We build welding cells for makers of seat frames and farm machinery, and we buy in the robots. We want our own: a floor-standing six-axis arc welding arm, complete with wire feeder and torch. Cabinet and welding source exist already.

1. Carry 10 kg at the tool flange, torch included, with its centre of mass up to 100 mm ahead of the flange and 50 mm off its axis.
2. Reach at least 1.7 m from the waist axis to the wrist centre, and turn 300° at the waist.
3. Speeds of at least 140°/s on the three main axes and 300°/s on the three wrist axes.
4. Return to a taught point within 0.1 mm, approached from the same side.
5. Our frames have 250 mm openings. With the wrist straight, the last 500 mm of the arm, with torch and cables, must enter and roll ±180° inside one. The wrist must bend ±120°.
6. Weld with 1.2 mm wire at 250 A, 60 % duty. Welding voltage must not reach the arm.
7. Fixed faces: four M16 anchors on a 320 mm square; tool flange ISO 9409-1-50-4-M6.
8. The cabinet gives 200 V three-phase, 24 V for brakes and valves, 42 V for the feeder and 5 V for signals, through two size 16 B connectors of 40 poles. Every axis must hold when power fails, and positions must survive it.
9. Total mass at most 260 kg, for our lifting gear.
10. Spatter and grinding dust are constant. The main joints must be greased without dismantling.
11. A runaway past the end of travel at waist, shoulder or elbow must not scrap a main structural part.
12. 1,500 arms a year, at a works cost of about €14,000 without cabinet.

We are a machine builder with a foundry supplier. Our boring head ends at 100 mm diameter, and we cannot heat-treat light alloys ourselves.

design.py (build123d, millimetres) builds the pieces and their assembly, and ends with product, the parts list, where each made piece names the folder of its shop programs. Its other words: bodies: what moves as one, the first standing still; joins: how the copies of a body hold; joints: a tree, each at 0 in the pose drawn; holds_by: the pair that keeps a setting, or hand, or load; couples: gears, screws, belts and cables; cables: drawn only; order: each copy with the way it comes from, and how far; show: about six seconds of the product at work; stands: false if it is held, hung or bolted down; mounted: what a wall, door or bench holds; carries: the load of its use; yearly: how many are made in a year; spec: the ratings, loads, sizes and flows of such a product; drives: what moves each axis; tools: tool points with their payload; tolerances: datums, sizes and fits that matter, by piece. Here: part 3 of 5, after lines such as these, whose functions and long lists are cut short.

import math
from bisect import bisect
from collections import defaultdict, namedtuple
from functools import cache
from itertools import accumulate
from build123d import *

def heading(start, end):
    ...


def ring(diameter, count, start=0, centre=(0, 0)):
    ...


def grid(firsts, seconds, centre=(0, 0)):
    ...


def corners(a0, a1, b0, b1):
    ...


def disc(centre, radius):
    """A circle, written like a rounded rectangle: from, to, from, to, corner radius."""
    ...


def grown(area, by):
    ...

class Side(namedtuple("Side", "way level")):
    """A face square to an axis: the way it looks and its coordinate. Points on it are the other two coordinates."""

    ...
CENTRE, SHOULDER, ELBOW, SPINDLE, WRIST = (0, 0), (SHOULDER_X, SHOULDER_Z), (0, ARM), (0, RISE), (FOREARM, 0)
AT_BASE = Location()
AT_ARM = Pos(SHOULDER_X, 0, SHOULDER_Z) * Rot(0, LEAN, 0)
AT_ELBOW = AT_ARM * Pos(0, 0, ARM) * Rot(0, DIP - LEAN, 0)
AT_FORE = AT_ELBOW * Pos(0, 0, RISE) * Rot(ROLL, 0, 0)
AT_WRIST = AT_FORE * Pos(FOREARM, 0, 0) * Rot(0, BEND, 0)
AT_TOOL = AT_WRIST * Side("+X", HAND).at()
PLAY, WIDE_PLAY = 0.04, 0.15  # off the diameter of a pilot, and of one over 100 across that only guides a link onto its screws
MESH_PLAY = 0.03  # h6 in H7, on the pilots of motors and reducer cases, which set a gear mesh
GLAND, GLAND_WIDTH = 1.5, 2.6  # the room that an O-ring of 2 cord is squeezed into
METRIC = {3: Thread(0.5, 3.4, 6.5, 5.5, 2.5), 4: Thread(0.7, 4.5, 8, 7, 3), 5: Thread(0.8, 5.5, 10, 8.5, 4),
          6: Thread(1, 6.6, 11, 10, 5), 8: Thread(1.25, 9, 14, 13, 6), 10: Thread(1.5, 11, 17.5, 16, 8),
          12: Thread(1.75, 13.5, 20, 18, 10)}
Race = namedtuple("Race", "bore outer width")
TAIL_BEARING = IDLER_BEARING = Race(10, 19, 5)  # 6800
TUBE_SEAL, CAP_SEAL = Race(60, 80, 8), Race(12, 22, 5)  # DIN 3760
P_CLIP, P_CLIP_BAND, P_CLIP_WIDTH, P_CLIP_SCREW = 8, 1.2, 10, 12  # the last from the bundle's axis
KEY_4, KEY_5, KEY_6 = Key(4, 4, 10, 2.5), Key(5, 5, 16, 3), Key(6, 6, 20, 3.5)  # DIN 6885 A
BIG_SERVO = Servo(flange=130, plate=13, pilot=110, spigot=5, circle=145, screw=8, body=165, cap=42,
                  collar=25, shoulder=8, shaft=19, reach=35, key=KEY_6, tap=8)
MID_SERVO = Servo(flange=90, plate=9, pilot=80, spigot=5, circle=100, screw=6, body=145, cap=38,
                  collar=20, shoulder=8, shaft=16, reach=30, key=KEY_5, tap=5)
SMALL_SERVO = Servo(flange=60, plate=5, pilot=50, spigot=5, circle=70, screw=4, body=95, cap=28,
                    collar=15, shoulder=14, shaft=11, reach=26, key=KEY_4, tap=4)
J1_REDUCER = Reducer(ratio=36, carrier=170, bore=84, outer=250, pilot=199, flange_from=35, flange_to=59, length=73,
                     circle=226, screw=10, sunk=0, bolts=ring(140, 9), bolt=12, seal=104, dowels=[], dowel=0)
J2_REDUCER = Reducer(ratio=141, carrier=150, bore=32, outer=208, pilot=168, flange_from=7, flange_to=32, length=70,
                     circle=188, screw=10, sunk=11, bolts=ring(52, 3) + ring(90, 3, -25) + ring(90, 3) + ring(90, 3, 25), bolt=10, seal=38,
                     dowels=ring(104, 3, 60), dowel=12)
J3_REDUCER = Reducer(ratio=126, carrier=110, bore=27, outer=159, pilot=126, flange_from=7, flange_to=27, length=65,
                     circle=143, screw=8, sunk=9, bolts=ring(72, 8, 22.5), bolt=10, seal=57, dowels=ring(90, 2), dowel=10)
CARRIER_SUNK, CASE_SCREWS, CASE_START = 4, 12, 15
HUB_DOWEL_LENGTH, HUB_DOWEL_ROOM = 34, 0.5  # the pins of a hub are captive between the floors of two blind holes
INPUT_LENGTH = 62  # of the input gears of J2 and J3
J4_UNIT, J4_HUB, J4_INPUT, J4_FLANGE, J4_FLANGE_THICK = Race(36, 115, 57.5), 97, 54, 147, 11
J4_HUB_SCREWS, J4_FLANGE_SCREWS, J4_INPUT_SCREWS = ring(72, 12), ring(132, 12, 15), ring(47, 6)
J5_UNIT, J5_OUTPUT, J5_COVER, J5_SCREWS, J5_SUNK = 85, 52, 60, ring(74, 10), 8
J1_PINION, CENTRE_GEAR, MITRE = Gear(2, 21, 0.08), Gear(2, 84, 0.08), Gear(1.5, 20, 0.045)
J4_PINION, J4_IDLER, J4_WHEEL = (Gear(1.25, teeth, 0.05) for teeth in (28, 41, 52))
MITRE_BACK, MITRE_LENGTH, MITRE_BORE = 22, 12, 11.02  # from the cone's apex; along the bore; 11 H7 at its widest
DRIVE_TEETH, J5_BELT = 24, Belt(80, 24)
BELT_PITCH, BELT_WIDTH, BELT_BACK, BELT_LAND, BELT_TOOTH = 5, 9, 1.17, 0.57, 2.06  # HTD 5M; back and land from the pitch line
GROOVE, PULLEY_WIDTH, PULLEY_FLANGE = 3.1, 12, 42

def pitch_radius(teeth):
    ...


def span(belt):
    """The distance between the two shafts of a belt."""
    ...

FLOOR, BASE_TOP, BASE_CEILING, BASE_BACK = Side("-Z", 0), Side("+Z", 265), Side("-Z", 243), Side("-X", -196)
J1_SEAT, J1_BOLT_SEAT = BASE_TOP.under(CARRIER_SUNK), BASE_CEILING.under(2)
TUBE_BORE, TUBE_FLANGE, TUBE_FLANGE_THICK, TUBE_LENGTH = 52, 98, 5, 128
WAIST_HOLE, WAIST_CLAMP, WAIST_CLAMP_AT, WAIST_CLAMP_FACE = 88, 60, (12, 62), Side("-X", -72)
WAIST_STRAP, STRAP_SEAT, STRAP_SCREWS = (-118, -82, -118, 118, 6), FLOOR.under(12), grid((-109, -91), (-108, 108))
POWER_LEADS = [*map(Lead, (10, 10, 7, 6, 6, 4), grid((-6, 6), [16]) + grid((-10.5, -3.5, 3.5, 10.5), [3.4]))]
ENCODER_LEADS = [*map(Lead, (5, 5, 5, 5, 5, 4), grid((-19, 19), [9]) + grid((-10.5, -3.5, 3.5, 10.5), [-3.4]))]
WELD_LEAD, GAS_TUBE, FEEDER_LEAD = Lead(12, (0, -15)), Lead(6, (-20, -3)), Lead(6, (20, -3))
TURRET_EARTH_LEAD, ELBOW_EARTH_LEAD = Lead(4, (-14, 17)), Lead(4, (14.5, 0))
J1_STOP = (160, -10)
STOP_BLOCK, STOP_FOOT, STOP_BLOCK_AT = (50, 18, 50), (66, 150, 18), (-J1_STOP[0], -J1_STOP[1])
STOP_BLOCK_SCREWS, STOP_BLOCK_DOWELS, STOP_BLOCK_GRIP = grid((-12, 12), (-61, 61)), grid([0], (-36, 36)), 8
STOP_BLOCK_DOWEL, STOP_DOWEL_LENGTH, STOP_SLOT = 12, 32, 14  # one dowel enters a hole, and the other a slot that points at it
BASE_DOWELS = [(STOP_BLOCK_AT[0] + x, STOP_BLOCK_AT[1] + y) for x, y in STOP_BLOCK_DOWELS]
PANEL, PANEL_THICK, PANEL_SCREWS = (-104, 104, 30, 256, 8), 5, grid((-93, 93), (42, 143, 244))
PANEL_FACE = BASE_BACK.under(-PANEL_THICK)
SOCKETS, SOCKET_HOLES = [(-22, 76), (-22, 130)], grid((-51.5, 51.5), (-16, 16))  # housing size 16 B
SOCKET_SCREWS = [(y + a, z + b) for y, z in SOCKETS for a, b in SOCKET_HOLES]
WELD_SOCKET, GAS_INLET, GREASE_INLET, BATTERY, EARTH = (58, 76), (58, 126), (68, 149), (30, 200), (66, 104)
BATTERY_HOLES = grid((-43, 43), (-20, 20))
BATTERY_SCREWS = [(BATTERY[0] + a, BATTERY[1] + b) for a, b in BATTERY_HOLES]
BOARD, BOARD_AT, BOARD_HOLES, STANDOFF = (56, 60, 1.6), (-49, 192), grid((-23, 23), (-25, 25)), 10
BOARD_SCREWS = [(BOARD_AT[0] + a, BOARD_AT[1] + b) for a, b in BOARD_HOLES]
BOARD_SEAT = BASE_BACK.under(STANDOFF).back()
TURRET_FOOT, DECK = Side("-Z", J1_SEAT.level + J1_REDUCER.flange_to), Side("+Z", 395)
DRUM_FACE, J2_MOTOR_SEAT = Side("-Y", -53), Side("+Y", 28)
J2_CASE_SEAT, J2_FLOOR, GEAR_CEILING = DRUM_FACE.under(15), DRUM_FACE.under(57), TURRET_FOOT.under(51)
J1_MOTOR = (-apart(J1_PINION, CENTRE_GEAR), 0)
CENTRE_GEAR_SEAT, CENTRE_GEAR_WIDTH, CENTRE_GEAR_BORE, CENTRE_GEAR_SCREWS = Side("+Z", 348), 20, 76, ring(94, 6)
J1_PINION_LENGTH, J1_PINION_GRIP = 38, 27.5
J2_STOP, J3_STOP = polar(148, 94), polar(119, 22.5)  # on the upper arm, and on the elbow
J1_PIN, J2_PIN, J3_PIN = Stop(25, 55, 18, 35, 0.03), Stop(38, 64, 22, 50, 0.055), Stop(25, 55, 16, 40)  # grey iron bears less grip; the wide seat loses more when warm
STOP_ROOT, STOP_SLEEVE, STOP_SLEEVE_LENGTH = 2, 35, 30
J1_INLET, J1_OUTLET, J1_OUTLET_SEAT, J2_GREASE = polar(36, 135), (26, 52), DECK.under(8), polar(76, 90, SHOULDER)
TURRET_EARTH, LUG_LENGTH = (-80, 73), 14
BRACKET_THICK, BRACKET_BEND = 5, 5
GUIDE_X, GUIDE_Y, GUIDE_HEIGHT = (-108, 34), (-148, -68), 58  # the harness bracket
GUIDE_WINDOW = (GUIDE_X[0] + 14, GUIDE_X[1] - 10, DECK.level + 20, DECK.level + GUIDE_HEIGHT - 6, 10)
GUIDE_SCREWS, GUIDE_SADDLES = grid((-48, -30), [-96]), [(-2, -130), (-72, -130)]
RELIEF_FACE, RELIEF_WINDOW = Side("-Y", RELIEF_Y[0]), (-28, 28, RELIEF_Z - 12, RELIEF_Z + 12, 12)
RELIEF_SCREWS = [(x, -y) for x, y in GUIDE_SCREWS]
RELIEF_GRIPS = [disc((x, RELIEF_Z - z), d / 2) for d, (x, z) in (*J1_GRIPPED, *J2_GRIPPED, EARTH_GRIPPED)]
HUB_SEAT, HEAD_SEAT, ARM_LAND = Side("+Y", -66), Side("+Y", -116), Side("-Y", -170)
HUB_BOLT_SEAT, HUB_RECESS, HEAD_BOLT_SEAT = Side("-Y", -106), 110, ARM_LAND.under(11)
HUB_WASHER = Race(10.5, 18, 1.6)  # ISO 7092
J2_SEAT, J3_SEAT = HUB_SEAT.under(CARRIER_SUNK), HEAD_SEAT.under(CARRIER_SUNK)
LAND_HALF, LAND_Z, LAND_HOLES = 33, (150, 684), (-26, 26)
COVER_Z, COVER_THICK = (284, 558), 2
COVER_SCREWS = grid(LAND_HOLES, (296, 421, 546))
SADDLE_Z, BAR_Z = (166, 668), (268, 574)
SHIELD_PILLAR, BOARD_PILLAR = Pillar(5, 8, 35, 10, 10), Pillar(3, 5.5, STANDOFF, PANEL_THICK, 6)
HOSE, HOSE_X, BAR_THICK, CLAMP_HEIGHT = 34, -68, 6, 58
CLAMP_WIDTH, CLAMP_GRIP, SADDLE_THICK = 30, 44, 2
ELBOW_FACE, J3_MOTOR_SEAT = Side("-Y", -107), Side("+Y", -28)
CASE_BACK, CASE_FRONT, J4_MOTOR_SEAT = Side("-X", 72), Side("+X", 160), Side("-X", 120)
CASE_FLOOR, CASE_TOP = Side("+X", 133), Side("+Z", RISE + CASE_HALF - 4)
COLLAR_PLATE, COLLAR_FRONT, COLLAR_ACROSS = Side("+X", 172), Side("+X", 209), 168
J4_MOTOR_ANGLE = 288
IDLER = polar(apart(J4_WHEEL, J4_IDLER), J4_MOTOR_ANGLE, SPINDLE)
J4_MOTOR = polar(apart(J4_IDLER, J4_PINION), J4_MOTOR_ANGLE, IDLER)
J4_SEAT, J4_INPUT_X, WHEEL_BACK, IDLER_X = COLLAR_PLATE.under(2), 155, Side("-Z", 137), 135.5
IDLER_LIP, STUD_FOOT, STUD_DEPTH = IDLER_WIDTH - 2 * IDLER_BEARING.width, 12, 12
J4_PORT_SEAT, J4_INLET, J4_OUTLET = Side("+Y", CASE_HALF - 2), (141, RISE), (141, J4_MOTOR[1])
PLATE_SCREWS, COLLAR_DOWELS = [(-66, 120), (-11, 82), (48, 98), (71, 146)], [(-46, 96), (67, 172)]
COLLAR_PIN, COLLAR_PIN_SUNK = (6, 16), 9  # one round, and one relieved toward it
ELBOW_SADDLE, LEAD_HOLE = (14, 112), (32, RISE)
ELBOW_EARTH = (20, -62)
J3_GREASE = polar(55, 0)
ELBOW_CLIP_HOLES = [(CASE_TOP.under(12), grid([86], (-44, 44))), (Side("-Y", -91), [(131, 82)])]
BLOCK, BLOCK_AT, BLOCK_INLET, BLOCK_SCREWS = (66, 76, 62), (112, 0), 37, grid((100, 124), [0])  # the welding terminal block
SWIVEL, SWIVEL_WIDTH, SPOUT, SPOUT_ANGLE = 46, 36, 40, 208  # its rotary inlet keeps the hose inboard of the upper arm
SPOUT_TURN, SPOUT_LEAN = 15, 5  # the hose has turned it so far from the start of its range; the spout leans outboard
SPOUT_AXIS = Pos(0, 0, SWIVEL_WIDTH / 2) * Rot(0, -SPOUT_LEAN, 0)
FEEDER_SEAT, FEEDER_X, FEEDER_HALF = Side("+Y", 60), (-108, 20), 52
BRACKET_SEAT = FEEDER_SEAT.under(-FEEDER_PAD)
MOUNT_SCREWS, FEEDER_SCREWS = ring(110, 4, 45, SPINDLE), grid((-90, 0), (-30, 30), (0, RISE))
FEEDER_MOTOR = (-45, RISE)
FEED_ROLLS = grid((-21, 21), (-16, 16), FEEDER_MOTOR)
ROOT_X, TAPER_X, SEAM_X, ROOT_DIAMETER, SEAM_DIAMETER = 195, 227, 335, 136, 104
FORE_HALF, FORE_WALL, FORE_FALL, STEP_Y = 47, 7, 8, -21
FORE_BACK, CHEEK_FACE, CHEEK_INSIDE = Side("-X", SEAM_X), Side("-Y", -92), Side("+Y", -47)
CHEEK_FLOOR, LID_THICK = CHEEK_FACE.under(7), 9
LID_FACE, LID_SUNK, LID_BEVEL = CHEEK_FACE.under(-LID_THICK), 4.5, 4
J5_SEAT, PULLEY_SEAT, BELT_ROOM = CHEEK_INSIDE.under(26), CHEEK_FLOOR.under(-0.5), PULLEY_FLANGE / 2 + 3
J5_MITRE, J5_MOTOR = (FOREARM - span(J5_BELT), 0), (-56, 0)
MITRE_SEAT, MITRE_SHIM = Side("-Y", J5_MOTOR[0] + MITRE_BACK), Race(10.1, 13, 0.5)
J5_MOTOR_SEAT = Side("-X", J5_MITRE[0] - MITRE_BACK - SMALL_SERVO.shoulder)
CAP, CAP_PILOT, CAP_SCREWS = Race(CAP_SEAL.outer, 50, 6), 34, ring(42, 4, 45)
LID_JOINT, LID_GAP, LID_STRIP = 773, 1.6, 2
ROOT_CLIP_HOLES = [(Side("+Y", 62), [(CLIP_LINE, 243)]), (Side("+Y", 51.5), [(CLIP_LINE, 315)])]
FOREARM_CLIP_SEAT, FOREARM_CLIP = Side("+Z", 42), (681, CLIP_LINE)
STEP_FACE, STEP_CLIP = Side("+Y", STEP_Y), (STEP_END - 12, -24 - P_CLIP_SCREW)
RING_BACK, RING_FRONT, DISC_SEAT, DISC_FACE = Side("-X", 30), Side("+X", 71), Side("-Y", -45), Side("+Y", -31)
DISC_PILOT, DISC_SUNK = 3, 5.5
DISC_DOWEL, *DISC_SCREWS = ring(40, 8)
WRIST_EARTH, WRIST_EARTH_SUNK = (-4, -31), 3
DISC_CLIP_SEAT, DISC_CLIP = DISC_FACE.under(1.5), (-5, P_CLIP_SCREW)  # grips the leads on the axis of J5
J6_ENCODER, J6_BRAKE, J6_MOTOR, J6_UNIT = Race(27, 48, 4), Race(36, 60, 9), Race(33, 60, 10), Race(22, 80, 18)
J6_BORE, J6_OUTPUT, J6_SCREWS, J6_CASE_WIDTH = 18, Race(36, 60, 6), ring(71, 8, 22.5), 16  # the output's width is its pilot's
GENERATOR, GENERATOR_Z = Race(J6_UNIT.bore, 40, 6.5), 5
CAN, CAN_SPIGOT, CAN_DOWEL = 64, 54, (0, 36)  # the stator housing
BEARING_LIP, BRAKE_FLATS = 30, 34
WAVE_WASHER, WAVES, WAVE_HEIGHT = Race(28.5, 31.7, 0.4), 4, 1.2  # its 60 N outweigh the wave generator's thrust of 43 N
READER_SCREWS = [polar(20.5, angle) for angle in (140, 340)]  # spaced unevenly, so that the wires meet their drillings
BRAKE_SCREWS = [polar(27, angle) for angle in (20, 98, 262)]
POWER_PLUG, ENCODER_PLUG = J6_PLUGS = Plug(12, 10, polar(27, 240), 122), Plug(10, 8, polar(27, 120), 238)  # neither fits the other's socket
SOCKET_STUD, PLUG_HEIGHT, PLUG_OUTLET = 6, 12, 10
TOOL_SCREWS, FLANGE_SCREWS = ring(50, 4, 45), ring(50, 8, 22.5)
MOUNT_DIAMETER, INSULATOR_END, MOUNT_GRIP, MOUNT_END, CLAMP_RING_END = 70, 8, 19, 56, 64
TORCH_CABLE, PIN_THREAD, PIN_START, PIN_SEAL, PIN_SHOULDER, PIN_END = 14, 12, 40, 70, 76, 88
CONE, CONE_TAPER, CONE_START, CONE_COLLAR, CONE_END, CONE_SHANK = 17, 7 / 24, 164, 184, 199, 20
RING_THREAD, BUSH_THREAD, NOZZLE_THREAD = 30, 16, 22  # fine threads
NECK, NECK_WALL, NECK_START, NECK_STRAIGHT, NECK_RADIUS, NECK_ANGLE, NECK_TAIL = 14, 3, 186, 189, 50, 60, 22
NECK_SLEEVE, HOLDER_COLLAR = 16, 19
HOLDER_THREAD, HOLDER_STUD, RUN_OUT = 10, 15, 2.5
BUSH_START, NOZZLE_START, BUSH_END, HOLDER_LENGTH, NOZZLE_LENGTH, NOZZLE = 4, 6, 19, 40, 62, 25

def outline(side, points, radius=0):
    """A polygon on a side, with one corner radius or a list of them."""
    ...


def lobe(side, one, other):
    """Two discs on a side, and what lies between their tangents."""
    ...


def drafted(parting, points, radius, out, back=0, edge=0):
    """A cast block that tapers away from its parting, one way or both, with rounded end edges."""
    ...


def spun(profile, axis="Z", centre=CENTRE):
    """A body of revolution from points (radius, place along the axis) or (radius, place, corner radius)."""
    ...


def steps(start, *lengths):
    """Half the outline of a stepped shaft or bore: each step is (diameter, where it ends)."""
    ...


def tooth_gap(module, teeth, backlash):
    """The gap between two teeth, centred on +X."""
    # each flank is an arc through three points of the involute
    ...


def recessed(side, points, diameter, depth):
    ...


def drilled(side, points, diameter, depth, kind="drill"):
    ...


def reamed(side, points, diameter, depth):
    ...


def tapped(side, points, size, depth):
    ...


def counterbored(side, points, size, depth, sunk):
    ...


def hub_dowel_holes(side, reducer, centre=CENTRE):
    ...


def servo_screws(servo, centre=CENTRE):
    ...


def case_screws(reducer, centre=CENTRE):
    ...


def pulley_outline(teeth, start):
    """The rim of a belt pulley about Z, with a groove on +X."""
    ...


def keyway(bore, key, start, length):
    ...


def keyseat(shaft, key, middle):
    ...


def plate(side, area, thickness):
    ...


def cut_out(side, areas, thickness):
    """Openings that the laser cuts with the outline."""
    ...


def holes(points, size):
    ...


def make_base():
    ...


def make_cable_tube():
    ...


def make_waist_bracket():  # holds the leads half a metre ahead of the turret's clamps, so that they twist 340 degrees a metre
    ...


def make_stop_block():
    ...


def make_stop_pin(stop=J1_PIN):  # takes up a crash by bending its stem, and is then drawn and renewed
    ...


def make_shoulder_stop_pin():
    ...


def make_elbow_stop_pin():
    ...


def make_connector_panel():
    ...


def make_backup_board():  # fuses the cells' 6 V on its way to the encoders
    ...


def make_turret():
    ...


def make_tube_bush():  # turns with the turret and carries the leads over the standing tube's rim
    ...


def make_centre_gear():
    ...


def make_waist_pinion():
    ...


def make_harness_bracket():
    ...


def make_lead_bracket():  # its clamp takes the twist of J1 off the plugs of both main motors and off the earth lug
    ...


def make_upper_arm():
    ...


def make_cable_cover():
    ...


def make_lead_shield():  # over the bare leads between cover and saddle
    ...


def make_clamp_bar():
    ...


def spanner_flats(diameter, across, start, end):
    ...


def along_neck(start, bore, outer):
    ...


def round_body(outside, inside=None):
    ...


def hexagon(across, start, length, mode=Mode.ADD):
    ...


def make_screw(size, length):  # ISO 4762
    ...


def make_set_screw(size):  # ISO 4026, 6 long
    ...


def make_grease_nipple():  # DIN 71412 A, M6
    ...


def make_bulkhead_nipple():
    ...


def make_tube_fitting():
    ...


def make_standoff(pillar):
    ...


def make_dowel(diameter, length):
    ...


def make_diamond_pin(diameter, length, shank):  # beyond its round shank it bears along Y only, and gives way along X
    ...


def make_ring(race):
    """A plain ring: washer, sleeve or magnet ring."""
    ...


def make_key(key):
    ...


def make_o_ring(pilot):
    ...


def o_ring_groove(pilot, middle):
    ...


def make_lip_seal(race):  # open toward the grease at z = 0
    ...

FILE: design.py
def make_wave_washer():
    bore, outer, thick = WAVE_WASHER
    with BuildPart() as wave:
        for phase in range(0, 361, 30):
            lift = (WAVE_HEIGHT - thick) * math.sin(math.radians(phase / 2)) ** 2
            add(Rot(0, 0, phase / WAVES) * outline(Side("-Y", 0), corners(bore / 2, outer / 2, lift, lift + thick)))
        loft()
    with BuildPart() as washer:
        with PolarLocations(0, WAVES):
            add(wave.part)
    return washer.part


def make_stop_sleeve(stop):  # stretched onto the stem's end
    start = stop.reach - STOP_SLEEVE_LENGTH
    return round_body(steps(start, (STOP_SLEEVE, stop.reach)), steps(start, (stop.stem - 1, stop.reach)))


@cache
def make_p_clip():  # its screw is at the origin, and the bundle runs along Y on its +X side; drawn shut
    half, radius = P_CLIP_WIDTH / 2, P_CLIP / 2 + P_CLIP_BAND
    with BuildPart() as clip:
        extrude(outline(Side("+Z", 0), corners(-half, P_CLIP_SCREW, -half, half), [half - 0.1, 0, 0, half - 0.1]), amount=2 * P_CLIP_BAND)
        plate(Side("+Y", -half), disc((P_CLIP_SCREW, radius), radius), P_CLIP_WIDTH)
        cut_out(Side("+Y", half), [disc((P_CLIP_SCREW, radius), P_CLIP / 2)], P_CLIP_WIDTH)
        cut_out(FLOOR, holes([CENTRE], 4), 2 * P_CLIP_BAND)
    return clip.part


def ball_track(race, play=0):
    return Solid.make_torus((race.bore + race.outer) / 4, (race.outer - race.bore) / 8 + play, Plane.XY.offset(race.width / 2))


@cache
def make_outer_ring(race):
    with BuildPart() as outer:
        add(make_ring(race._replace(bore=race.outer - 0.36 * (race.outer - race.bore))))
        add(ball_track(race, 0.02), mode=Mode.SUBTRACT)
    return outer.part


@cache
def make_inner_ring(race):  # its balls are drawn as one ring, without cage or seals
    with BuildPart() as inner:
        add(make_ring(race._replace(outer=race.bore + 0.36 * (race.outer - race.bore))))
        add(ball_track(race))
    return inner.part


@cache
def make_drive_pulley():  # the two face opposite ways, so that each guides one edge of the belt
    with BuildPart() as pulley:
        extrude(pulley_outline(DRIVE_TEETH, 0), amount=PULLEY_WIDTH)
        plate(Side("+Z", 0), disc(CENTRE, PULLEY_FLANGE / 2), 1)
        cut_out(Side("+Z", PULLEY_WIDTH), [disc(CENTRE, SMALL_SERVO.shaft / 2)], PULLEY_WIDTH)
        keyway(SMALL_SERVO.shaft, KEY_4, 0, PULLEY_WIDTH)
        cut_out(Side("+Y", PULLEY_FLANGE / 2), [disc((0, PULLEY_WIDTH / 2), 2)], PULLEY_FLANGE / 2)
    return pulley.part


def make_belt(belt):  # the driven pulley is at the origin, and the drive pulley on +X
    pulleys = disc(CENTRE, pitch_radius(belt.driven)), disc((span(belt), 0), pitch_radius(DRIVE_TEETH))
    back, cords, land = (lobe(Side("+Z", 0), *[grown(pulley, by) for pulley in pulleys]) for by in (BELT_BACK, 0, -BELT_LAND))
    line, length = cords.wire(), BELT_BACK + BELT_LAND + BELT_TOOTH - 0.1
    first = line.param_at_point((-pitch_radius(belt.driven), 0, 0))
    with BuildPart() as band:
        with BuildSketch():
            add(back)
            add(land, mode=Mode.SUBTRACT)
            for k in range(belt.teeth):
                root = line @ ((first + k / belt.teeth) % 1)
                inward = (land.wire().closest_points(root)[0] - root).normalized()
                with Locations(Plane(root + inward * (BELT_LAND + BELT_TOOTH - length / 2), inward, (0, 0, 1))):
                    SlotOverall(length, GROOVE - 0.1)
        extrude(amount=BELT_WIDTH)
    return band.part


@cache
def make_shoulder_bush(sleeve, flange):
    return round_body(steps(-sleeve.width, (sleeve.outer, 0), (flange.outer, flange.width)), steps(-sleeve.width, (sleeve.bore, flange.width)))


@cache
def make_saddle():
    radius = HOSE / 2
    with BuildPart() as saddle:
        plate(Side("+Z", 0), (-LAND_HALF, LAND_HALF, -13, 13, 3), SADDLE_THICK)
        for grown, mode in ((SADDLE_THICK, Mode.ADD), (0, Mode.SUBTRACT)):
            bow = radius + grown
            extrude(outline(Side("+Y", 0), corners(-bow, bow, 0, radius + bow), [0, 0, bow - 0.5, bow - 0.5]), 13, both=True, mode=mode)
        cut_out(FLOOR, holes(grid(LAND_HOLES, [0]), 5), SADDLE_THICK)
    return saddle.part


def make_grommet(face, window, grips=()):
    """Lines an opening in a bracket, or fills it but for a hole for each lead."""
    with BuildPart() as grommet:
        plate(face.back(), window, BRACKET_THICK)
        for lip in (face, face.under(BRACKET_THICK).back()):
            plate(lip, grown(window, 2), 2)
        cut_out(face.under(-2), grips or [grown(window, -2.5)], BRACKET_THICK + 4)
    return grommet.part


def make_cover_strip():  # squeezed between the two forearm covers
    with BuildPart() as strip:
        extrude(outline(CHEEK_FACE, corners(LID_JOINT - LID_STRIP, LID_JOINT, 5 - FORE_HALF, FORE_HALF - 5)), amount=LID_THICK - LID_BEVEL)
    return strip.part


@cache
def make_hose_clamp():  # DIN 3015-1, group 5; its two halves are drawn as one
    with BuildPart() as clamp:
        plate(Side("+Z", 0), (-35.5, 35.5, -CLAMP_WIDTH / 2, CLAMP_WIDTH / 2, 6), CLAMP_HEIGHT)
        cut_out(Side("+Y", CLAMP_WIDTH / 2), [disc((0, CLAMP_HEIGHT / 2), HOSE / 2)], CLAMP_WIDTH)
        counterbored(Side("+Z", CLAMP_HEIGHT), grid(LAND_HOLES, [0]), 6, CLAMP_HEIGHT, CLAMP_HEIGHT - CLAMP_GRIP)
    return clamp.part


# ================================================================ motors and reducers
def key_middle(servo):
    return -(servo.shoulder + servo.reach) / 2


def servo_sockets(servo):
    """The mouths of the power and the encoder socket: on the flank of the large motors, on the cap's end of the small."""
    if servo is SMALL_SERVO:
        return [Side("+Z", servo.body + servo.cap + 8).plane((0, y)) for y in (-10, 10)]
    return [Side("+X", servo.flange / 2 + 18).plane((0, z)) for z in (servo.body - 26, servo.body + servo.cap / 2 - 2)]


def armature(servo, play):
    journal, core = servo.collar + play, 0.5 * servo.flange + 12 * play
    return [(journal, 0.2 * servo.body - play), (core, 0.65 * servo.body + play), (journal, 0.8 * servo.body - play),
            (core, 0.84 * servo.body + play), (journal, servo.body + play - 1)]


@cache
def make_servo_stator(servo):
    half = servo.flange / 2
    with BuildPart() as stator:
        plate(Side("+Z", 0), (-half, half, -half, half, 0.18 * half), servo.plate)
        octagon = ring(2 * half / math.cos(math.pi / 8) - 1, 8, 22.5)
        extrude(outline(Side("+Z", 0), octagon, 0.1 * half), amount=servo.body)
        chamfer(faces().sort_by(Axis.Z)[-1].edges(), 0.04 * half)
        add(round_body(steps(-servo.spigot, (servo.pilot - MESH_PLAY, 1))))
        if servo is not SMALL_SERVO:
            add(servo_sockets(servo)[0] * round_body(steps(-20, (28, -12), (24, 0))))
        add(spun([(0, -servo.spigot), *steps(-servo.spigot, *armature(servo, 0.08)), (0, servo.body - 0.9)]), mode=Mode.SUBTRACT)
        cut_out(Side("+Z", servo.plate), holes(servo_screws(servo), servo.screw), servo.plate)
    return stator.part


@cache
def make_servo_cap(servo):  # over the encoder
    radius, end = 0.36 * servo.flange + 4, servo.body + servo.cap
    with BuildPart() as cap:
        add(spun([(0, servo.body), (radius, servo.body), (radius - 1.5, end, 0.18 * radius), (0, end)]))
        for socket in servo_sockets(servo)[servo is not SMALL_SERVO:]:
            add(socket * round_body(steps(-servo.cap, (14, 0))))
    return cap.part


@cache
def make_servo_rotor(servo):  # with its brake disc
    with BuildPart() as rotor:
        add(round_body(steps(-servo.reach, (servo.shaft, -servo.shoulder), *armature(servo, 0))))
        keyseat(servo.shaft, servo.key, key_middle(servo))
        tapped(Side("-Z", -servo.reach), [CENTRE], servo.tap, 20)
    return rotor.part


def pin_ring(reducer, play):
    """The carrier's outline, waisted between the two main bearings."""
    return [(reducer.carrier + play, 24 + play), (reducer.carrier - 14 + play, reducer.length - 18 - play),
            (reducer.carrier + play, reducer.length)]


def make_reducer_case(reducer):
    skirt = [(reducer.circle - 20, reducer.flange_from)] if reducer.flange_from > 7 else []
    with BuildPart() as case:
        add(round_body(steps(7, *skirt, (reducer.outer, reducer.flange_to), (reducer.pilot - MESH_PLAY, reducer.length)),
                       steps(7, *pin_ring(reducer, PLAY))))
        o_ring_groove(reducer.pilot, reducer.flange_to + 5)
        side, thick = Side("-Z", reducer.flange_from), reducer.flange_to - reducer.flange_from
        drilled(side, case_screws(reducer), METRIC[reducer.screw].clearance, thick)
        if reducer.sunk:
            recessed(side, case_screws(reducer), METRIC[reducer.screw].counterbore, reducer.sunk)
    return case.part


def make_reducer_carrier(reducer):
    bore = [(reducer.bore, 29.95), (reducer.bore + 8, 42.05)] if reducer is J1_REDUCER else []
    with BuildPart() as carrier:
        add(round_body(steps(0, (reducer.carrier - WIDE_PLAY, CARRIER_SUNK + 1), *pin_ring(reducer, -PLAY)), steps(0, *bore, (reducer.bore, reducer.length))))
        tapped(Side("-Z", 0), reducer.bolts, reducer.bolt, 23)
        if reducer.dowels:
            hub_dowel_holes(Side("-Z", 0), reducer)
    return carrier.part


def make_input_sleeve():  # the hollow input of the waist reducer
    seat, bore = CENTRE_GEAR_SEAT.level - J1_SEAT.level, J1_REDUCER.bore - 2 * PLAY
    with BuildPart() as sleeve:
        add(round_body(steps(8, (bore, 30), (bore + 7, 42), (bore, seat - 12), (108, seat), (CENTRE_GEAR_BORE - MESH_PLAY, seat + 10)),
                       steps(8, (TUBE_SEAL.bore + 4, seat + 10))))
        cut_out(Side("+Z", seat), [disc(p, 3) for p in CENTRE_GEAR_SCREWS], 12)
    return sleeve.part


def make_input_gear(reducer, servo):
    socket = servo.reach - servo.shoulder + 0.5
    with BuildPart() as gear:
        add(round_body(steps(0, (reducer.bore - 1.5, socket + 8), (reducer.bore - 8, INPUT_LENGTH)),
                       steps(0, (servo.shaft, socket), (METRIC[servo.tap].clearance, INPUT_LENGTH))))
        keyway(servo.shaft, servo.key, 0, socket)
    return gear.part


def make_mitre_gear():  # z = 0 is its back, and the cone's apex lies at MITRE_BACK
    module, pitch, slope = MITRE.module, MITRE.module * MITRE.teeth / 2, math.sqrt(0.5)
    apex, heel = Vector(0, 0, MITRE_BACK), MITRE_BACK - pitch
    crown = Vector(pitch + module * slope, 0, heel + module * slope)
    toe = apex + (crown - apex) * 0.7
    back_cone = Plane((0, 0, heel - pitch), x_dir=(1, 0, 1), z_dir=(-1, 0, 1))
    profile = [v.center() for v in (back_cone * tooth_gap(module, MITRE.teeth / slope, MITRE.backlash)).vertices()]
    profile = sorted(profile + [back_cone.from_local_coords((pitch / slope, y * 0.83 * module)) for y in (-1, 1)],
                     key=lambda p: math.atan2(p.Y, back_cone.to_local_coords(p).X - pitch / slope))
    gap = Solid.make_loft([Wire.make_polygon([apex + (p - apex) * size for p in profile]) for size in (0.55, 1.05)], ruled=True)
    with BuildPart() as gear:
        add(spun([(MITRE_BORE / 2, 0), (pitch - 3, 0), (pitch - 3, heel - 3), (crown.X, crown.Z), (toe.X, MITRE_LENGTH),
                  (toe.X - 1, MITRE_LENGTH - 1), (MITRE_BORE / 2, MITRE_LENGTH - 1)]))
        with PolarLocations(0, MITRE.teeth, 180 / MITRE.teeth):
            add(gap, mode=Mode.SUBTRACT)
        keyway(SMALL_SERVO.shaft, KEY_4, 0, MITRE_LENGTH)
    return gear.part


def roller_track(diameter, start, middle, end, vee=3):
    """A seat with the vee of the crossed rollers in it."""
    return [(diameter / 2, start), (diameter / 2, middle - vee), (diameter / 2 + vee, middle), (diameter / 2, middle + vee), (diameter / 2, end)]


def make_roll_flexspline():  # z is the elbow's x; with the inner race, which stands still on the collar
    start, bore = J4_SEAT.level, J4_INPUT + PLAY
    with BuildPart() as spline:
        add(round_body(roller_track(J4_HUB - PLAY, start, start + 10, start + 48), steps(start, (bore, start + 29.95), (bore + 26, start + 48))))
        tapped(Side("-Z", start), J4_HUB_SCREWS, 5, 11.5)
    return spline.part


def make_roll_circular_spline():  # with the outer race, which carries the forearm
    start, end = J4_SEAT.level, J4_SEAT.level + J4_UNIT.width
    with BuildPart() as spline:
        add(round_body(steps(start + 3, (J4_UNIT.outer, ROOT_X - J4_FLANGE_THICK), (J4_FLANGE, ROOT_X), (J4_UNIT.outer - WIDE_PLAY, end)),
                       roller_track(J4_HUB + PLAY, start + 3, start + 10, start + 48.55) + steps(start + 48.55, (J4_UNIT.bore + 8 + PLAY, end))))
        cut_out(Side("+Z", ROOT_X), holes(J4_FLANGE_SCREWS, 5), J4_FLANGE_THICK)
    return spline.part


def make_roll_wave_generator():
    start, end = J4_SEAT.level, J4_SEAT.level + J4_UNIT.width
    with BuildPart() as generator:
        add(round_body(steps(J4_INPUT_X, (J4_INPUT - PLAY, start + 30), (J4_INPUT + 26 - PLAY, start + 48.5), (J4_UNIT.bore + 8 - PLAY, end)),
                       steps(J4_INPUT_X, (J4_UNIT.bore, end))))
        tapped(Side("-Z", J4_INPUT_X), J4_INPUT_SCREWS, 3, 8.5)
    return generator.part


def make_bend_flexspline():  # z = 0 at the output's face, and runs outboard
    with BuildPart() as spline:
        add(round_body(roller_track(J5_OUTPUT - PLAY, 0, 11, 30)))
        recessed(Side("+Z", 30), [CENTRE], J5_OUTPUT - 4 + PLAY, 12.05)
        tapped(Side("-Z", 0), DISC_SCREWS, 5, 8)
        reamed(Side("-Z", 0), [DISC_DOWEL], 4, 6)
    return spline.part


def make_bend_circular_spline():
    face, seat, end = (DISC_SEAT.level + DISC_PILOT - side.level for side in (CHEEK_INSIDE, J5_SEAT, CHEEK_FLOOR))
    with BuildPart() as spline:
        add(round_body(steps(face, (J5_UNIT - PLAY, seat), (J5_COVER, end - 0.5)),
                       roller_track(J5_OUTPUT + PLAY, face, 11, seat) + steps(seat, (SMALL_SERVO.collar + 2 * PLAY, end - 0.5))))
        counterbored(Side("-Z", face), J5_SCREWS, 4, seat - face, J5_SUNK)
    return spline.part


def make_bend_wave_generator():
    seat, pulley = (DISC_SEAT.level + DISC_PILOT - side.level for side in (J5_SEAT, PULLEY_SEAT))
    with BuildPart() as generator:
        add(round_body(steps(18, (J5_OUTPUT - 4 - PLAY, seat - 0.05), (SMALL_SERVO.collar, pulley), (SMALL_SERVO.shaft, pulley + PULLEY_WIDTH))))
        keyseat(SMALL_SERVO.shaft, KEY_4, pulley + PULLEY_WIDTH / 2)
    return generator.part


def make_twist_stator():
    bore, stack = 45, J6_MOTOR.width
    return round_body(steps(-3.2, (J6_MOTOR.outer - 6, 0), (J6_MOTOR.outer - PLAY, stack), (J6_MOTOR.outer - 6, stack + 3.2)),
                      steps(-3.2, (bore, stack + 3.2)))


def make_twist_rotor():
    return make_ring(J6_MOTOR._replace(outer=44))


def make_brake_magnet():  # coil, springs, armature and pressure plate; the motor's wires pass by a notch in its rim
    bore, width = J6_BRAKE.bore + 1, J6_BRAKE.width
    with BuildPart() as magnet:
        add(round_body(steps(0, (J6_BRAKE.outer - PLAY, width)), steps(0, (bore, 5.9), (J6_BRAKE.outer - 11, 7.6), (bore, width))))
        cut_out(FLOOR, [disc(p, 1.5) for p in BRAKE_SCREWS], width)
        cut_out(FLOOR, [disc(tuple(Vector(POWER_PLUG.place).normalized() * J6_BRAKE.outer / 2), 3.5)], width)
    return magnet.part


def make_brake_disc():  # finds its own place between the plates
    with BuildPart() as lining:
        with BuildSketch() as hub:
            Circle(J6_BRAKE.bore / 2)
            Rectangle(J6_BRAKE.outer, BRAKE_FLATS, mode=Mode.INTERSECT)
        plate(Side("+Z", 6), disc(CENTRE, J6_BRAKE.outer / 2 - 6), 1.5)
        extrude(hub.sketch, amount=J6_BRAKE.width, mode=Mode.SUBTRACT)
    return lining.part


def make_encoder_reader():  # its board is potted in an aluminium ring
    with BuildPart() as reader:
        add(make_ring(J6_ENCODER._replace(bore=33, outer=J6_ENCODER.outer - PLAY)))
        cut_out(FLOOR, [disc(p, 1.5) for p in READER_SCREWS], J6_ENCODER.width)
    return reader.part


def make_encoder_ring():
    return make_ring(J6_ENCODER._replace(outer=32))


def make_circular_spline():  # with the outer race of the crossed rollers
    wall = GENERATOR_Z - 0.5
    with BuildPart() as spline:
        add(round_body(steps(0, (J6_UNIT.outer, J6_CASE_WIDTH)), steps(0, (CAN_SPIGOT + 2 * GLAND_WIDTH, GLAND), (CAN_SPIGOT, wall))
                       + roller_track(J6_OUTPUT.outer + 2 * PLAY, wall, 9, J6_CASE_WIDTH, 2)))
        counterbored(Side("+Z", J6_CASE_WIDTH), J6_SCREWS, 3, J6_CASE_WIDTH, 3.5)
    return spline.part


def make_flexspline():  # with the inner race, which is the output
    width = J6_UNIT.width
    with BuildPart() as spline:
        add(round_body(roller_track(J6_OUTPUT.outer, GENERATOR_Z, 9, width, 2),
                       steps(GENERATOR_Z, (GENERATOR.outer, width - J6_OUTPUT.width), (J6_OUTPUT.bore, width - GLAND),
                             (J6_OUTPUT.bore + 2 * GLAND_WIDTH, width))))
        tapped(Side("+Z", width), FLANGE_SCREWS, 3, 7)
    return spline.part


def make_wave_generator():
    end = GENERATOR_Z + GENERATOR.width
    return round_body(steps(GENERATOR_Z, (GENERATOR.outer - 2 * PLAY, end)), steps(GENERATOR_Z, (GENERATOR.bore, end)))


# ================================================================ connectors and welding equipment
@cache
def make_cable_socket():
    with BuildPart() as socket:
        plate(Side("+Z", 0), (-56.5, 56.5, -21.5, 21.5, 4), 4)
        plate(Side("+Z", -18), (-40, 40, -17, 17, 3), 18)
        plate(Side("+Z", 0), (-46, 46, -20, 20, 5), 29)
        cut_out(Side("+Z", 29), [(-41, 41, -16, 16, 3)], 8)
        cut_out(Side("+Z", 21), [disc(p, 1.5) for p in grid(range(-27, 28, 6), (-9, -3, 3, 9))], 5)
        cut_out(Side("+Z", 4), holes(SOCKET_HOLES, 4), 4)
        for y in (-25, 20):
            plate(Side("+Y", y), (-34, 34, 12, 34, 5), 5)  # the locking lever
    return socket.part


@cache
def make_earth_lug():
    with BuildPart() as lug:
        plate(Side("+Z", 0), (-4.5, 9, -4.5, 4.5, 4), 1)
        add(spun([(0, 6), *steps(6, (5, LUG_LENGTH)), (0, LUG_LENGTH)], "X", (0, 3)))
        cut_out(Side("+Z", 1), holes([CENTRE], 4), 1)
    return lug.part


def make_waist_clamp():
    leads = [*POWER_LEADS, *ENCODER_LEADS, WELD_LEAD, GAS_TUBE, FEEDER_LEAD, TURRET_EARTH_LEAD, ELBOW_EARTH_LEAD]
    grips = [disc((WAIST_CLAMP_AT[0] + y, WAIST_CLAMP_AT[1] - x), d / 2) for d, (x, y) in leads]
    return make_grommet(WAIST_CLAMP_FACE, disc(WAIST_CLAMP_AT, WAIST_CLAMP / 2), grips)


def make_wrist_socket(plug):
    with BuildPart() as socket:
        add(round_body(steps(-SOCKET_STUD, (plug.thread, 0), (plug.d - 3, 9))))
        hexagon(plug.d - 0.5, 0, 3)
    return socket.part


def make_wrist_plug(plug):
    with BuildPart() as elbow:
        add(spun([(0, 3), (plug.d / 2, 3), (plug.d / 2, PLUG_HEIGHT + 5.5, 1.5), (0, PLUG_HEIGHT + 5.5)]))
        add(spun([(0, 0), (3.5, 0), (3.5, PLUG_OUTLET - 4), (2.7, PLUG_OUTLET), (0, PLUG_OUTLET)], "X", (0, PLUG_HEIGHT)))
        recessed(Side("-Z", 3), [CENTRE], plug.d - 3, 6)
    return elbow.part


def make_battery_box():
    with BuildPart() as box:
        plate(Side("+Z", 0), (-49, 49, -38, 38, 5), 4)
        add(drafted(Side("+Z", 0), corners(-37.5, 37.5, -37.5, 37.5), 14, 74, edge=4))
        cut_out(Side("+Z", 4), holes(BATTERY_HOLES, 4), 4)
    return box.part


def make_bulkhead(thread, head):
    return round_body(steps(-22, (thread, 0), (head, 6), (head - 6, 24)), steps(-22, (thread / 2, 24)))


def make_panel_nut(thread, across):
    with BuildPart() as nut:
        hexagon(across, 0, 6)
        cut_out(Side("+Z", 6), [disc(CENTRE, thread / 2)], 6)
    return nut.part


def make_feeder_drive():  # its rolls are drawn fast to it
    x, z = FEEDER_MOTOR
    with BuildPart() as drive:
        plate(FEEDER_SEAT.back(), (x - 56, x + 56, z - 42, z + 42, 10), 40)
        add(spun([(0, FEEDER_SEAT.level), (30, FEEDER_SEAT.level), (30, 150, 6), (0, 150)], "Y", FEEDER_MOTOR))
        for roll in FEED_ROLLS:
            add(spun([(0, -12), *steps(-12, (14, -9), (31, 8), (16, 10), (12, 22)), (0, 22)], "Y", roll))
        tapped(FEEDER_SEAT, FEEDER_SCREWS, 8, 15)
    return drive.part


def make_feed_plate():
    x, z = FEEDER_MOTOR
    back = FEEDER_SEAT.under(40).back()
    with BuildPart() as feed:
        plate(back, (x - 62, x + 62, z - 44, z + 50, 8), 10)
        for way in (-1, 1):
            plate(back, (x + way * 52 - 10, x + way * 52 + 10, z - 18, z + 18, 4), 36)  # wire guide
            plate(back, (x + way * 28 - 26, x + way * 28 + 26, z + 35, z + 48, 5), 30)  # pressure arm
            add(spun([(0, z + 40), (4, z + 40), (4, z + 56), (10, z + 56), (10, z + 78, 3), (0, z + 78)], "Z", (x + way * 44, 0)))
        add(spun([(0, x + 60), *steps(x + 60, (30, x + 84), (24, x + 100)), (0, x + 100)], "X", SPINDLE))
        add(spun([(0, x - 92), *steps(x - 92, (14, x - 74), (20, x - 60)), (0, x - 60)], "X", SPINDLE))
        cut_out(back.back(), [disc(p, 6) for p in FEED_ROLLS], 10)
    return feed.part


def swivel_stem(play):
    return steps(-16 - play, (28 + 2 * play, -10 + play), (24 + 2 * play, 0.1))


def make_terminal_block():
    length, width, height = BLOCK
    (x, y), z = BLOCK_AT, CASE_TOP.level
    with BuildPart() as block:
        add(drafted(CASE_TOP, corners(x - length / 2, x + length / 2, y - width / 2, y + width / 2), 12, height, edge=8))
        add(Side("-Y", -width / 2).at((x, z + BLOCK_INLET)) * round_body(swivel_stem(PLAY)), mode=Mode.SUBTRACT)
        counterbored(CASE_TOP.under(-height), BLOCK_SCREWS, 6, height, height - 50)
    return block.part


def make_hose_swivel():
    with BuildPart() as swivel:
        add(spun([(0, 0), (SWIVEL / 2, 0), (SWIVEL / 2, SWIVEL_WIDTH, 5), (0, SWIVEL_WIDTH)]))
        add(SPOUT_AXIS * spun([(0, 0), *steps(0, (HOSE + 1, SPOUT)), (0, SPOUT)], "X"))
        add(round_body(swivel_stem(0)))
    return swivel.part


def make_air_elbow():  # for blowing spatter out of the nozzle; its check valve keeps the gas in while no air line is fitted
    with BuildPart() as elbow:
        add(round_body(steps(-8, (6, 0), (9, 31))))
        hexagon(10, 0, 6)
        add(spun([(0, -4), (5.5, -4), (5.5, 18), (0, 18)], "Y", (0, 24)))
    return elbow.part


def make_power_pin():  # the torch cable's end; the swivel in it, which lets J4 and J6 turn, is not drawn
    with BuildPart() as pin:
        add(round_body(steps(PIN_START, (TORCH_CABLE, PIN_SHOULDER), (PIN_THREAD, PIN_END)), steps(PIN_START, (7, PIN_END))))
        spanner_flats(TORCH_CABLE, 12, PIN_START + 4, PIN_START + 6)
        o_ring_groove(TORCH_CABLE, PIN_SEAL)
    return pin.part


def make_nozzle_bush():  # keeps the welding voltage off the nozzle; its skirt covers the tip holder's collar
    return round_body(steps(-6, (NOZZLE, NOZZLE_START), (NOZZLE_THREAD, BUSH_END)),
                      steps(-6, (HOLDER_COLLAR + 0.4, BUSH_START), (BUSH_THREAD + 0.4, BUSH_START + RUN_OUT), (BUSH_THREAD, BUSH_END)))


def make_neck_sleeve():
    return along_neck(CONE_END, NECK, NECK_SLEEVE)


def make_contact_tip():
    return spun([(0.7, -8), (3, -8), (3, 0), (4, 0), (4, 15), (2.2, 20), (0.7, 20)])


# ================================================================ places of the turning parts
def meshing(centre, angle, gear, other_centre, other):
    """The angle of a tooth of the other gear, when this one has a tooth at the given angle."""
    toward = heading(centre, other_centre)
    return toward + 180 - (180 + (angle - toward) * gear.teeth) / other.teeth


FLIP = Rot(180, 0, 0)

AT_J1_ROTOR = DECK.at(J1_MOTOR, meshing(CENTRE, 0, CENTRE_GEAR, J1_MOTOR, J1_PINION))
AT_J1_MOTOR = DECK.at(J1_MOTOR, 90)
AT_J2_MOTOR = J2_MOTOR_SEAT.at(SHOULDER, 180)
AT_J3_MOTOR = AT_ELBOW * J3_MOTOR_SEAT.at(CENTRE, 0)
AT_J4_MOTOR = AT_ELBOW * J4_MOTOR_SEAT.at(J4_MOTOR)
IDLER_ANGLE = meshing(SPINDLE, J4_MOTOR_ANGLE, J4_WHEEL, IDLER, J4_IDLER)

AT_IDLER = AT_ELBOW * Side("+X", 0).at(IDLER, IDLER_ANGLE)
AT_IDLER_BEARINGS = [AT_IDLER * Pos(0, 0, IDLER_X + IDLER_LIP + k * IDLER_BEARING.width) for k in range(2)]
AT_J4_ROTOR = AT_ELBOW * J4_MOTOR_SEAT.at(J4_MOTOR, meshing(IDLER, IDLER_ANGLE, J4_IDLER, J4_MOTOR, J4_PINION))
AT_COLLAR_PINS = [AT_ELBOW * CASE_FRONT.under(COLLAR_PIN_SUNK).at(p, heading(*COLLAR_DOWELS)) for p in COLLAR_DOWELS[::-1]]
AT_J5_MOTOR = AT_FORE * J5_MOTOR_SEAT.at(J5_MOTOR)
AT_J5_ROTOR = AT_FORE * J5_MOTOR_SEAT.at(J5_MOTOR, 180 / MITRE.teeth)
AT_J1_CASE, AT_J2_CASE, AT_J3_CASE = J1_SEAT.at(), J2_SEAT.at(SHOULDER), AT_ELBOW * J3_SEAT.at()
AT_J4_HUB, AT_J4_INPUT = (AT_ELBOW * Side("+X", 0).at(SPINDLE, angle) for angle in (0, J4_MOTOR_ANGLE))
AT_J5_CASE, AT_J5_OUTPUT = AT_FORE * DISC_SEAT.under(DISC_PILOT).at(WRIST), AT_WRIST * DISC_SEAT.under(DISC_PILOT).at()
AT_MITRE, AT_CAP = AT_FORE * MITRE_SEAT.at(J5_MITRE), AT_FORE * CHEEK_FLOOR.under(CAP.width).at(J5_MITRE)
AT_PULLEYS = [AT_FORE * PULLEY_SEAT.under(-PULLEY_WIDTH).back().at(J5_MITRE), AT_FORE * PULLEY_SEAT.at(WRIST)]
AT_SWIVEL = AT_ELBOW * Side("-Y", -BLOCK[1] / 2).at((BLOCK_AT[0], CASE_TOP.level + BLOCK_INLET), SPOUT_ANGLE - SPOUT_TURN)
AT_SPINDLE, AT_RING = AT_FORE * Side("+X", 0).at(), AT_WRIST * Side("+X", 0).at()
AT_SADDLES = [DECK.under(-BRACKET_THICK).at(p) for p in GUIDE_SADDLES] + [AT_ARM * ARM_LAND.at((0, z)) for z in SADDLE_Z]
AT_SADDLES += [AT_ELBOW * COLLAR_PLATE.at(ELBOW_SADDLE, 90)]
AT_SHIELDS = [saddle * Pos(0, 0, SADDLE_THICK + SHIELD_PILLAR.height) * Rot(0, 0, turn) for saddle, turn in zip(AT_SADDLES[2:4], (180, 0))]
AT_CLAMPS = [AT_ARM * ARM_LAND.under(-BAR_THICK).at((HOSE_X, z)) for z in BAR_Z]
AT_EARTH = [BASE_BACK.back().at(EARTH, 180), DECK.at(TURRET_EARTH, 90), AT_ELBOW * J3_MOTOR_SEAT.at(ELBOW_EARTH),
            AT_WRIST * DISC_FACE.under(WRIST_EARTH_SUNK).at(WRIST_EARTH)]
AT_STOPS = [frame * side.at(p, heading(CENTRE, p))
            for frame, side, p in ((AT_BASE, TURRET_FOOT, J1_STOP), (AT_ARM, HUB_SEAT, J2_STOP), (AT_ELBOW, ELBOW_FACE, J3_STOP))]
AT_P_CLIPS = [AT_FORE * STEP_FACE.at(STEP_CLIP, 90), AT_WRIST * DISC_CLIP_SEAT.at(DISC_CLIP, 270)]
AT_J6_PLUGS = [AT_WRIST * RING_BACK.at(plug.place, plug.outlet) for plug in J6_PLUGS]
AT_NIPPLES = [J2_MOTOR_SEAT.at(J2_GREASE), AT_ELBOW * J3_MOTOR_SEAT.at(J3_GREASE), AT_ELBOW * J4_PORT_SEAT.at(J4_INLET)]
AT_PLUGS = [J1_OUTLET_SEAT.at(J1_OUTLET), AT_ARM * HUB_BOLT_SEAT.at(), AT_ARM * ARM_LAND.at(ELBOW), AT_ELBOW * J4_PORT_SEAT.at(J4_OUTLET)]
AT_BLANKS = [frame * side.at(p) for frame, places in ((AT_ELBOW, ELBOW_CLIP_HOLES), (AT_SPINDLE, ROOT_CLIP_HOLES))
             for side, points in places for p in points] + [AT_FORE * FOREARM_CLIP_SEAT.at(FOREARM_CLIP)]
AT_FITTING = J1_SEAT.under(TUBE_FLANGE_THICK).back().at(J1_INLET)
AT_BUSHES = [AT_ELBOW * BRACKET_SEAT.under(-BRACKET_THICK).at(p) for p in FEEDER_SCREWS]
AT_TOOL_BUSHES = [AT_TOOL * Pos(*p, MOUNT_GRIP) for p in TOOL_SCREWS]
BELT_EDGE = (PULLEY_WIDTH - BELT_WIDTH) / 2


def up(z):
    return Pos(0, 0, z)


def on_shaft(rotor, servo):
    """On a motor's shoulder, looking along its shaft."""
    return rotor * up(-servo.shoulder) * FLIP


def keyed(shaft, diameter, key, middle):
    return shaft * Pos(diameter / 2 - key.sunk, 0, middle) * make_key(key)


def motor_key(rotor, servo):
    return keyed(rotor, servo.shaft, servo.key, key_middle(servo))


def screws(frame, side, points, size, length):
    return [frame * side.at(p) * make_screw(size, length) for p in points]


def motor_screws(motor, servo, length):
    return screws(motor, Side("+Z", servo.plate), servo_screws(servo), servo.screw, length)


def carrier_o_ring(seat, reducer):
    """Keeps the grease in the carrier's bore away from the screw holes."""
    return seat * up(1 - GLAND) * make_o_ring(reducer.seal - 1)


def pilot_o_ring(face, pilot):
    """Lies round a pilot, in the recess under a face."""
    return face * up(1 - GLAND) * make_o_ring(pilot + 3)


def hub_dowels(seat, reducer):
    """Diamond pins with their lands along the pitch circle: each bears torque, and none binds on a hole that lies further in or out."""
    shank = HUB_DOWEL_LENGTH / 2
    pin = make_diamond_pin(reducer.dowel, HUB_DOWEL_LENGTH, shank)
    return [seat * Side("+Z", -shank).at(p, heading(CENTRE, p)) * pin for p in reducer.dowels]


def reducer_screws(case, reducer, length):
    return screws(case, Side("-Z", reducer.flange_from + reducer.sunk), case_screws(reducer), reducer.screw, length)


if __name__ == "__main__":
    clamp_bar, lead_shield, mitre_gear = make_clamp_bar(), make_lead_shield(), make_mitre_gear()
    assembly = Compound(children=[
        AT_BASE * make_base(),  # Base-1
        J1_SEAT.under(TUBE_FLANGE_THICK).at() * make_cable_tube(),  # Cable tube-1
        AT_FITTING * make_tube_fitting(),  # Grease fitting-1
        AT_BASE * make_waist_bracket(),  # Waist bracket-1
        AT_BASE * make_waist_clamp(),  # Waist cable clamp-1
        *screws(AT_BASE, STRAP_SEAT.under(-BRACKET_THICK), STRAP_SCREWS, 6, 16),  # Waist bracket screw
        BASE_TOP.at(STOP_BLOCK_AT) * make_stop_block(),  # Stop block-1
        *screws(BASE_TOP.at(STOP_BLOCK_AT), Side("+Z", STOP_BLOCK_GRIP), STOP_BLOCK_SCREWS, 10, 25),  # Stop block screw
        *[BASE_TOP.under(STOP_DOWEL_LENGTH / 2).at(p) * make_dowel(STOP_BLOCK_DOWEL, STOP_DOWEL_LENGTH) for p in BASE_DOWELS],  # Stop block dowel
        AT_BASE * make_connector_panel(),  # Connector panel-1
        *screws(AT_BASE, PANEL_FACE, PANEL_SCREWS, 6, 16),  # Panel screw
        *[PANEL_FACE.at(p) * make_cable_socket() for p in SOCKETS],  # Cable socket
        PANEL_FACE.at(BATTERY) * make_battery_box(),  # Battery box-1
        *screws(AT_BASE, PANEL_FACE.under(-4), SOCKET_SCREWS + BATTERY_SCREWS, 4, 8),  # Socket screw
        *[place * make_earth_lug() for place in AT_EARTH],  # Earth lug
        *[place * up(1) * make_screw(4, 6) for place in AT_EARTH],  # Earth screw
        PANEL_FACE.at(WELD_SOCKET) * make_bulkhead(24, 36),  # Welding socket-1
        BASE_BACK.back().at(WELD_SOCKET) * make_panel_nut(24, 30),  # Welding socket nut-1
        PANEL_FACE.at(GAS_INLET) * make_bulkhead(14, 20),  # Gas inlet-1
        BASE_BACK.back().at(GAS_INLET) * make_panel_nut(14, 19),  # Gas inlet nut-1
        PANEL_FACE.at(GREASE_INLET) * make_bulkhead_nipple(),  # Grease inlet-1
        BASE_BACK.back().at(GREASE_INLET) * make_panel_nut(10, 13),  # Grease inlet nut-1
        *[BASE_BACK.back().at(p) * make_standoff(BOARD_PILLAR) for p in BOARD_SCREWS],  # Standoff
        BOARD_SEAT.at(BOARD_AT) * make_backup_board(),  # Backup board-1
        *screws(AT_BASE, BOARD_SEAT.under(-BOARD[2]), BOARD_SCREWS, 3, 6),  # Board screw

        AT_J1_CASE * make_reducer_case(J1_REDUCER),  # J1 reducer case-1
        AT_J1_CASE * make_reducer_carrier(J1_REDUCER),  # J1 reducer carrier-1
        AT_J1_CASE * make_input_sleeve(),  # J1 reducer input-1
        AT_J1_CASE * up(J1_REDUCER.flange_to + 5) * make_o_ring(J1_REDUCER.pilot),  # J1 case O-ring-1
        carrier_o_ring(AT_J1_CASE, J1_REDUCER),  # J1 carrier O-ring-1
        *reducer_screws(AT_J1_CASE, J1_REDUCER, 40),  # J1 case screw
        *screws(AT_BASE, J1_BOLT_SEAT, J1_REDUCER.bolts, 12, 35),  # J1 carrier screw
        CENTRE_GEAR_SEAT.at() * make_centre_gear(),  # Centre gear-1
        *screws(AT_BASE, CENTRE_GEAR_SEAT.under(8 - CENTRE_GEAR_WIDTH), CENTRE_GEAR_SCREWS, 6, 20),  # Centre gear screw
        AT_BASE * make_turret(),  # Turret-1
        GEAR_CEILING.under(TUBE_SEAL.width).back().at() * make_tube_bush(),  # Tube bush-1
        GEAR_CEILING.back().at() * make_lip_seal(TUBE_SEAL),  # Tube seal-1
        *[motor * make_servo_stator(BIG_SERVO) for motor in (AT_J1_MOTOR, AT_J2_MOTOR)],  # Main motor stator
        *[motor * make_servo_cap(BIG_SERVO) for motor in (AT_J1_MOTOR, AT_J2_MOTOR)],  # Main motor encoder
        *[rotor * make_servo_rotor(BIG_SERVO) for rotor in (AT_J1_ROTOR, AT_J2_MOTOR)],  # Main motor rotor
        *[pilot_o_ring(motor, BIG_SERVO.pilot) for motor in (AT_J1_MOTOR, AT_J2_MOTOR)],  # Main motor O-ring
        *[motor_key(rotor, BIG_SERVO) for rotor in (AT_J1_ROTOR, AT_J2_MOTOR)],  # Main motor key
        *motor_screws(AT_J1_MOTOR, BIG_SERVO, 25),  # Main motor screw
        *motor_screws(AT_J2_MOTOR, BIG_SERVO, 25),  # Main motor screw
        on_shaft(AT_J1_ROTOR, BIG_SERVO) * make_waist_pinion(),  # Waist pinion-1
        on_shaft(AT_J1_ROTOR, BIG_SERVO) * up(J1_PINION_GRIP) * make_ring(Race(8.4, 24, 2)),  # Pinion washer-1
        on_shaft(AT_J1_ROTOR, BIG_SERVO) * up(J1_PINION_GRIP + 2) * make_screw(8, 20),  # Pinion screw-1
        AT_STOPS[0] * make_stop_pin(),  # Stop pin-1
        AT_STOPS[0] * make_stop_sleeve(J1_PIN),  # Stop sleeve-1
        AT_STOPS[1] * make_shoulder_stop_pin(),  # Shoulder stop pin-1
        AT_STOPS[1] * make_stop_sleeve(J2_PIN),  # Shoulder stop sleeve-1
        AT_STOPS[2] * make_elbow_stop_pin(),  # Elbow stop pin-1
        AT_STOPS[2] * make_stop_sleeve(J3_PIN),  # Elbow stop sleeve-1
        *[port * make_grease_nipple() for port in AT_NIPPLES],  # Grease nipple
        *[port * make_set_screw(6) for port in AT_PLUGS],  # Grease plug
        *[hole * make_set_screw(6) for hole in AT_BLANKS],  # Blanking screw
        AT_BASE * make_harness_bracket(),  # Harness bracket-1
        AT_BASE * make_grommet(Side("+Y", GUIDE_Y[1]), GUIDE_WINDOW),  # Harness grommet-1
        AT_BASE * make_lead_bracket(),  # Lead bracket-1
        AT_BASE * make_grommet(RELIEF_FACE, RELIEF_WINDOW, RELIEF_GRIPS),  # Turret cable clamp-1
        *screws(AT_BASE, DECK.under(-BRACKET_THICK), GUIDE_SCREWS + RELIEF_SCREWS, 8, 16),  # Bracket screw
        *[saddle * make_saddle() for saddle in AT_SADDLES],  # Saddle
        *[saddle * Pos(x, 0, SADDLE_THICK) * make_screw(5, 8) for saddle in AT_SADDLES[:2] + AT_SADDLES[4:] for x in LAND_HOLES],  # Saddle screw
        *[saddle * Pos(x, 0, SADDLE_THICK) * make_standoff(SHIELD_PILLAR) for saddle in AT_SADDLES[2:4] for x in LAND_HOLES],  # Shield pillar
        *[place * lead_shield for place in AT_SHIELDS],  # Lead shield
        *[place * Pos(x, 0, COVER_THICK) * make_screw(5, 10) for place in AT_SHIELDS for x in LAND_HOLES],  # Shield screw

        AT_J2_CASE * make_reducer_case(J2_REDUCER),  # J2 reducer case-1
        AT_ARM * J2_SEAT.at() * make_reducer_carrier(J2_REDUCER),  # J2 reducer carrier-1
        on_shaft(AT_J2_MOTOR, BIG_SERVO) * make_input_gear(J2_REDUCER, BIG_SERVO),  # J2 reducer input-1
        on_shaft(AT_J2_MOTOR, BIG_SERVO) * up(INPUT_LENGTH) * make_screw(8, 50),  # J2 input screw-1
        AT_J2_CASE * up(J2_REDUCER.flange_to + 5) * make_o_ring(J2_REDUCER.pilot),  # J2 case O-ring-1
        *reducer_screws(AT_J2_CASE, J2_REDUCER, 30),  # J2 case screw
        AT_ARM * make_upper_arm(),  # Upper arm-1
        carrier_o_ring(AT_ARM * J2_SEAT.at(), J2_REDUCER),  # J2 carrier O-ring-1
        carrier_o_ring(AT_ARM * J3_SEAT.at(ELBOW), J3_REDUCER),  # J3 carrier O-ring-1
        *[AT_ARM * HUB_BOLT_SEAT.at(p) * make_ring(HUB_WASHER) for p in J2_REDUCER.bolts],  # Hub washer
        *screws(AT_ARM, HUB_BOLT_SEAT.under(-HUB_WASHER.width), J2_REDUCER.bolts, 10, 55),  # J2 carrier screw
        *hub_dowels(AT_ARM * J2_SEAT.at(), J2_REDUCER),  # J2 dowel
        *hub_dowels(AT_ARM * J3_SEAT.at(ELBOW), J3_REDUCER),  # J3 dowel
        AT_ARM * make_cable_cover(),  # Cable cover-1
        *screws(AT_ARM, ARM_LAND.under(-COVER_THICK), COVER_SCREWS, 5, 10),  # Cable cover screw
        *[AT_ARM * up(z) * clamp_bar for z in BAR_Z],  # Clamp bar
        *screws(AT_ARM, ARM_LAND.under(-BAR_THICK), grid(LAND_HOLES, BAR_Z), 5, 16),  # Clamp bar screw
        *[clamp * make_hose_clamp() for clamp in AT_CLAMPS],  # Hose clamp
        *[screw for clamp in AT_CLAMPS for screw in screws(clamp, Side("+Z", CLAMP_GRIP), grid(LAND_HOLES, [0]), 6, 50)],  # Hose clamp screw

        AT_J3_CASE * make_reducer_case(J3_REDUCER),  # J3 reducer case-1
        AT_ARM * J3_SEAT.at(ELBOW) * make_reducer_carrier(J3_REDUCER),  # J3 reducer carrier-1
        on_shaft(AT_J3_MOTOR, MID_SERVO) * make_input_gear(J3_REDUCER, MID_SERVO),  # J3 reducer input-1
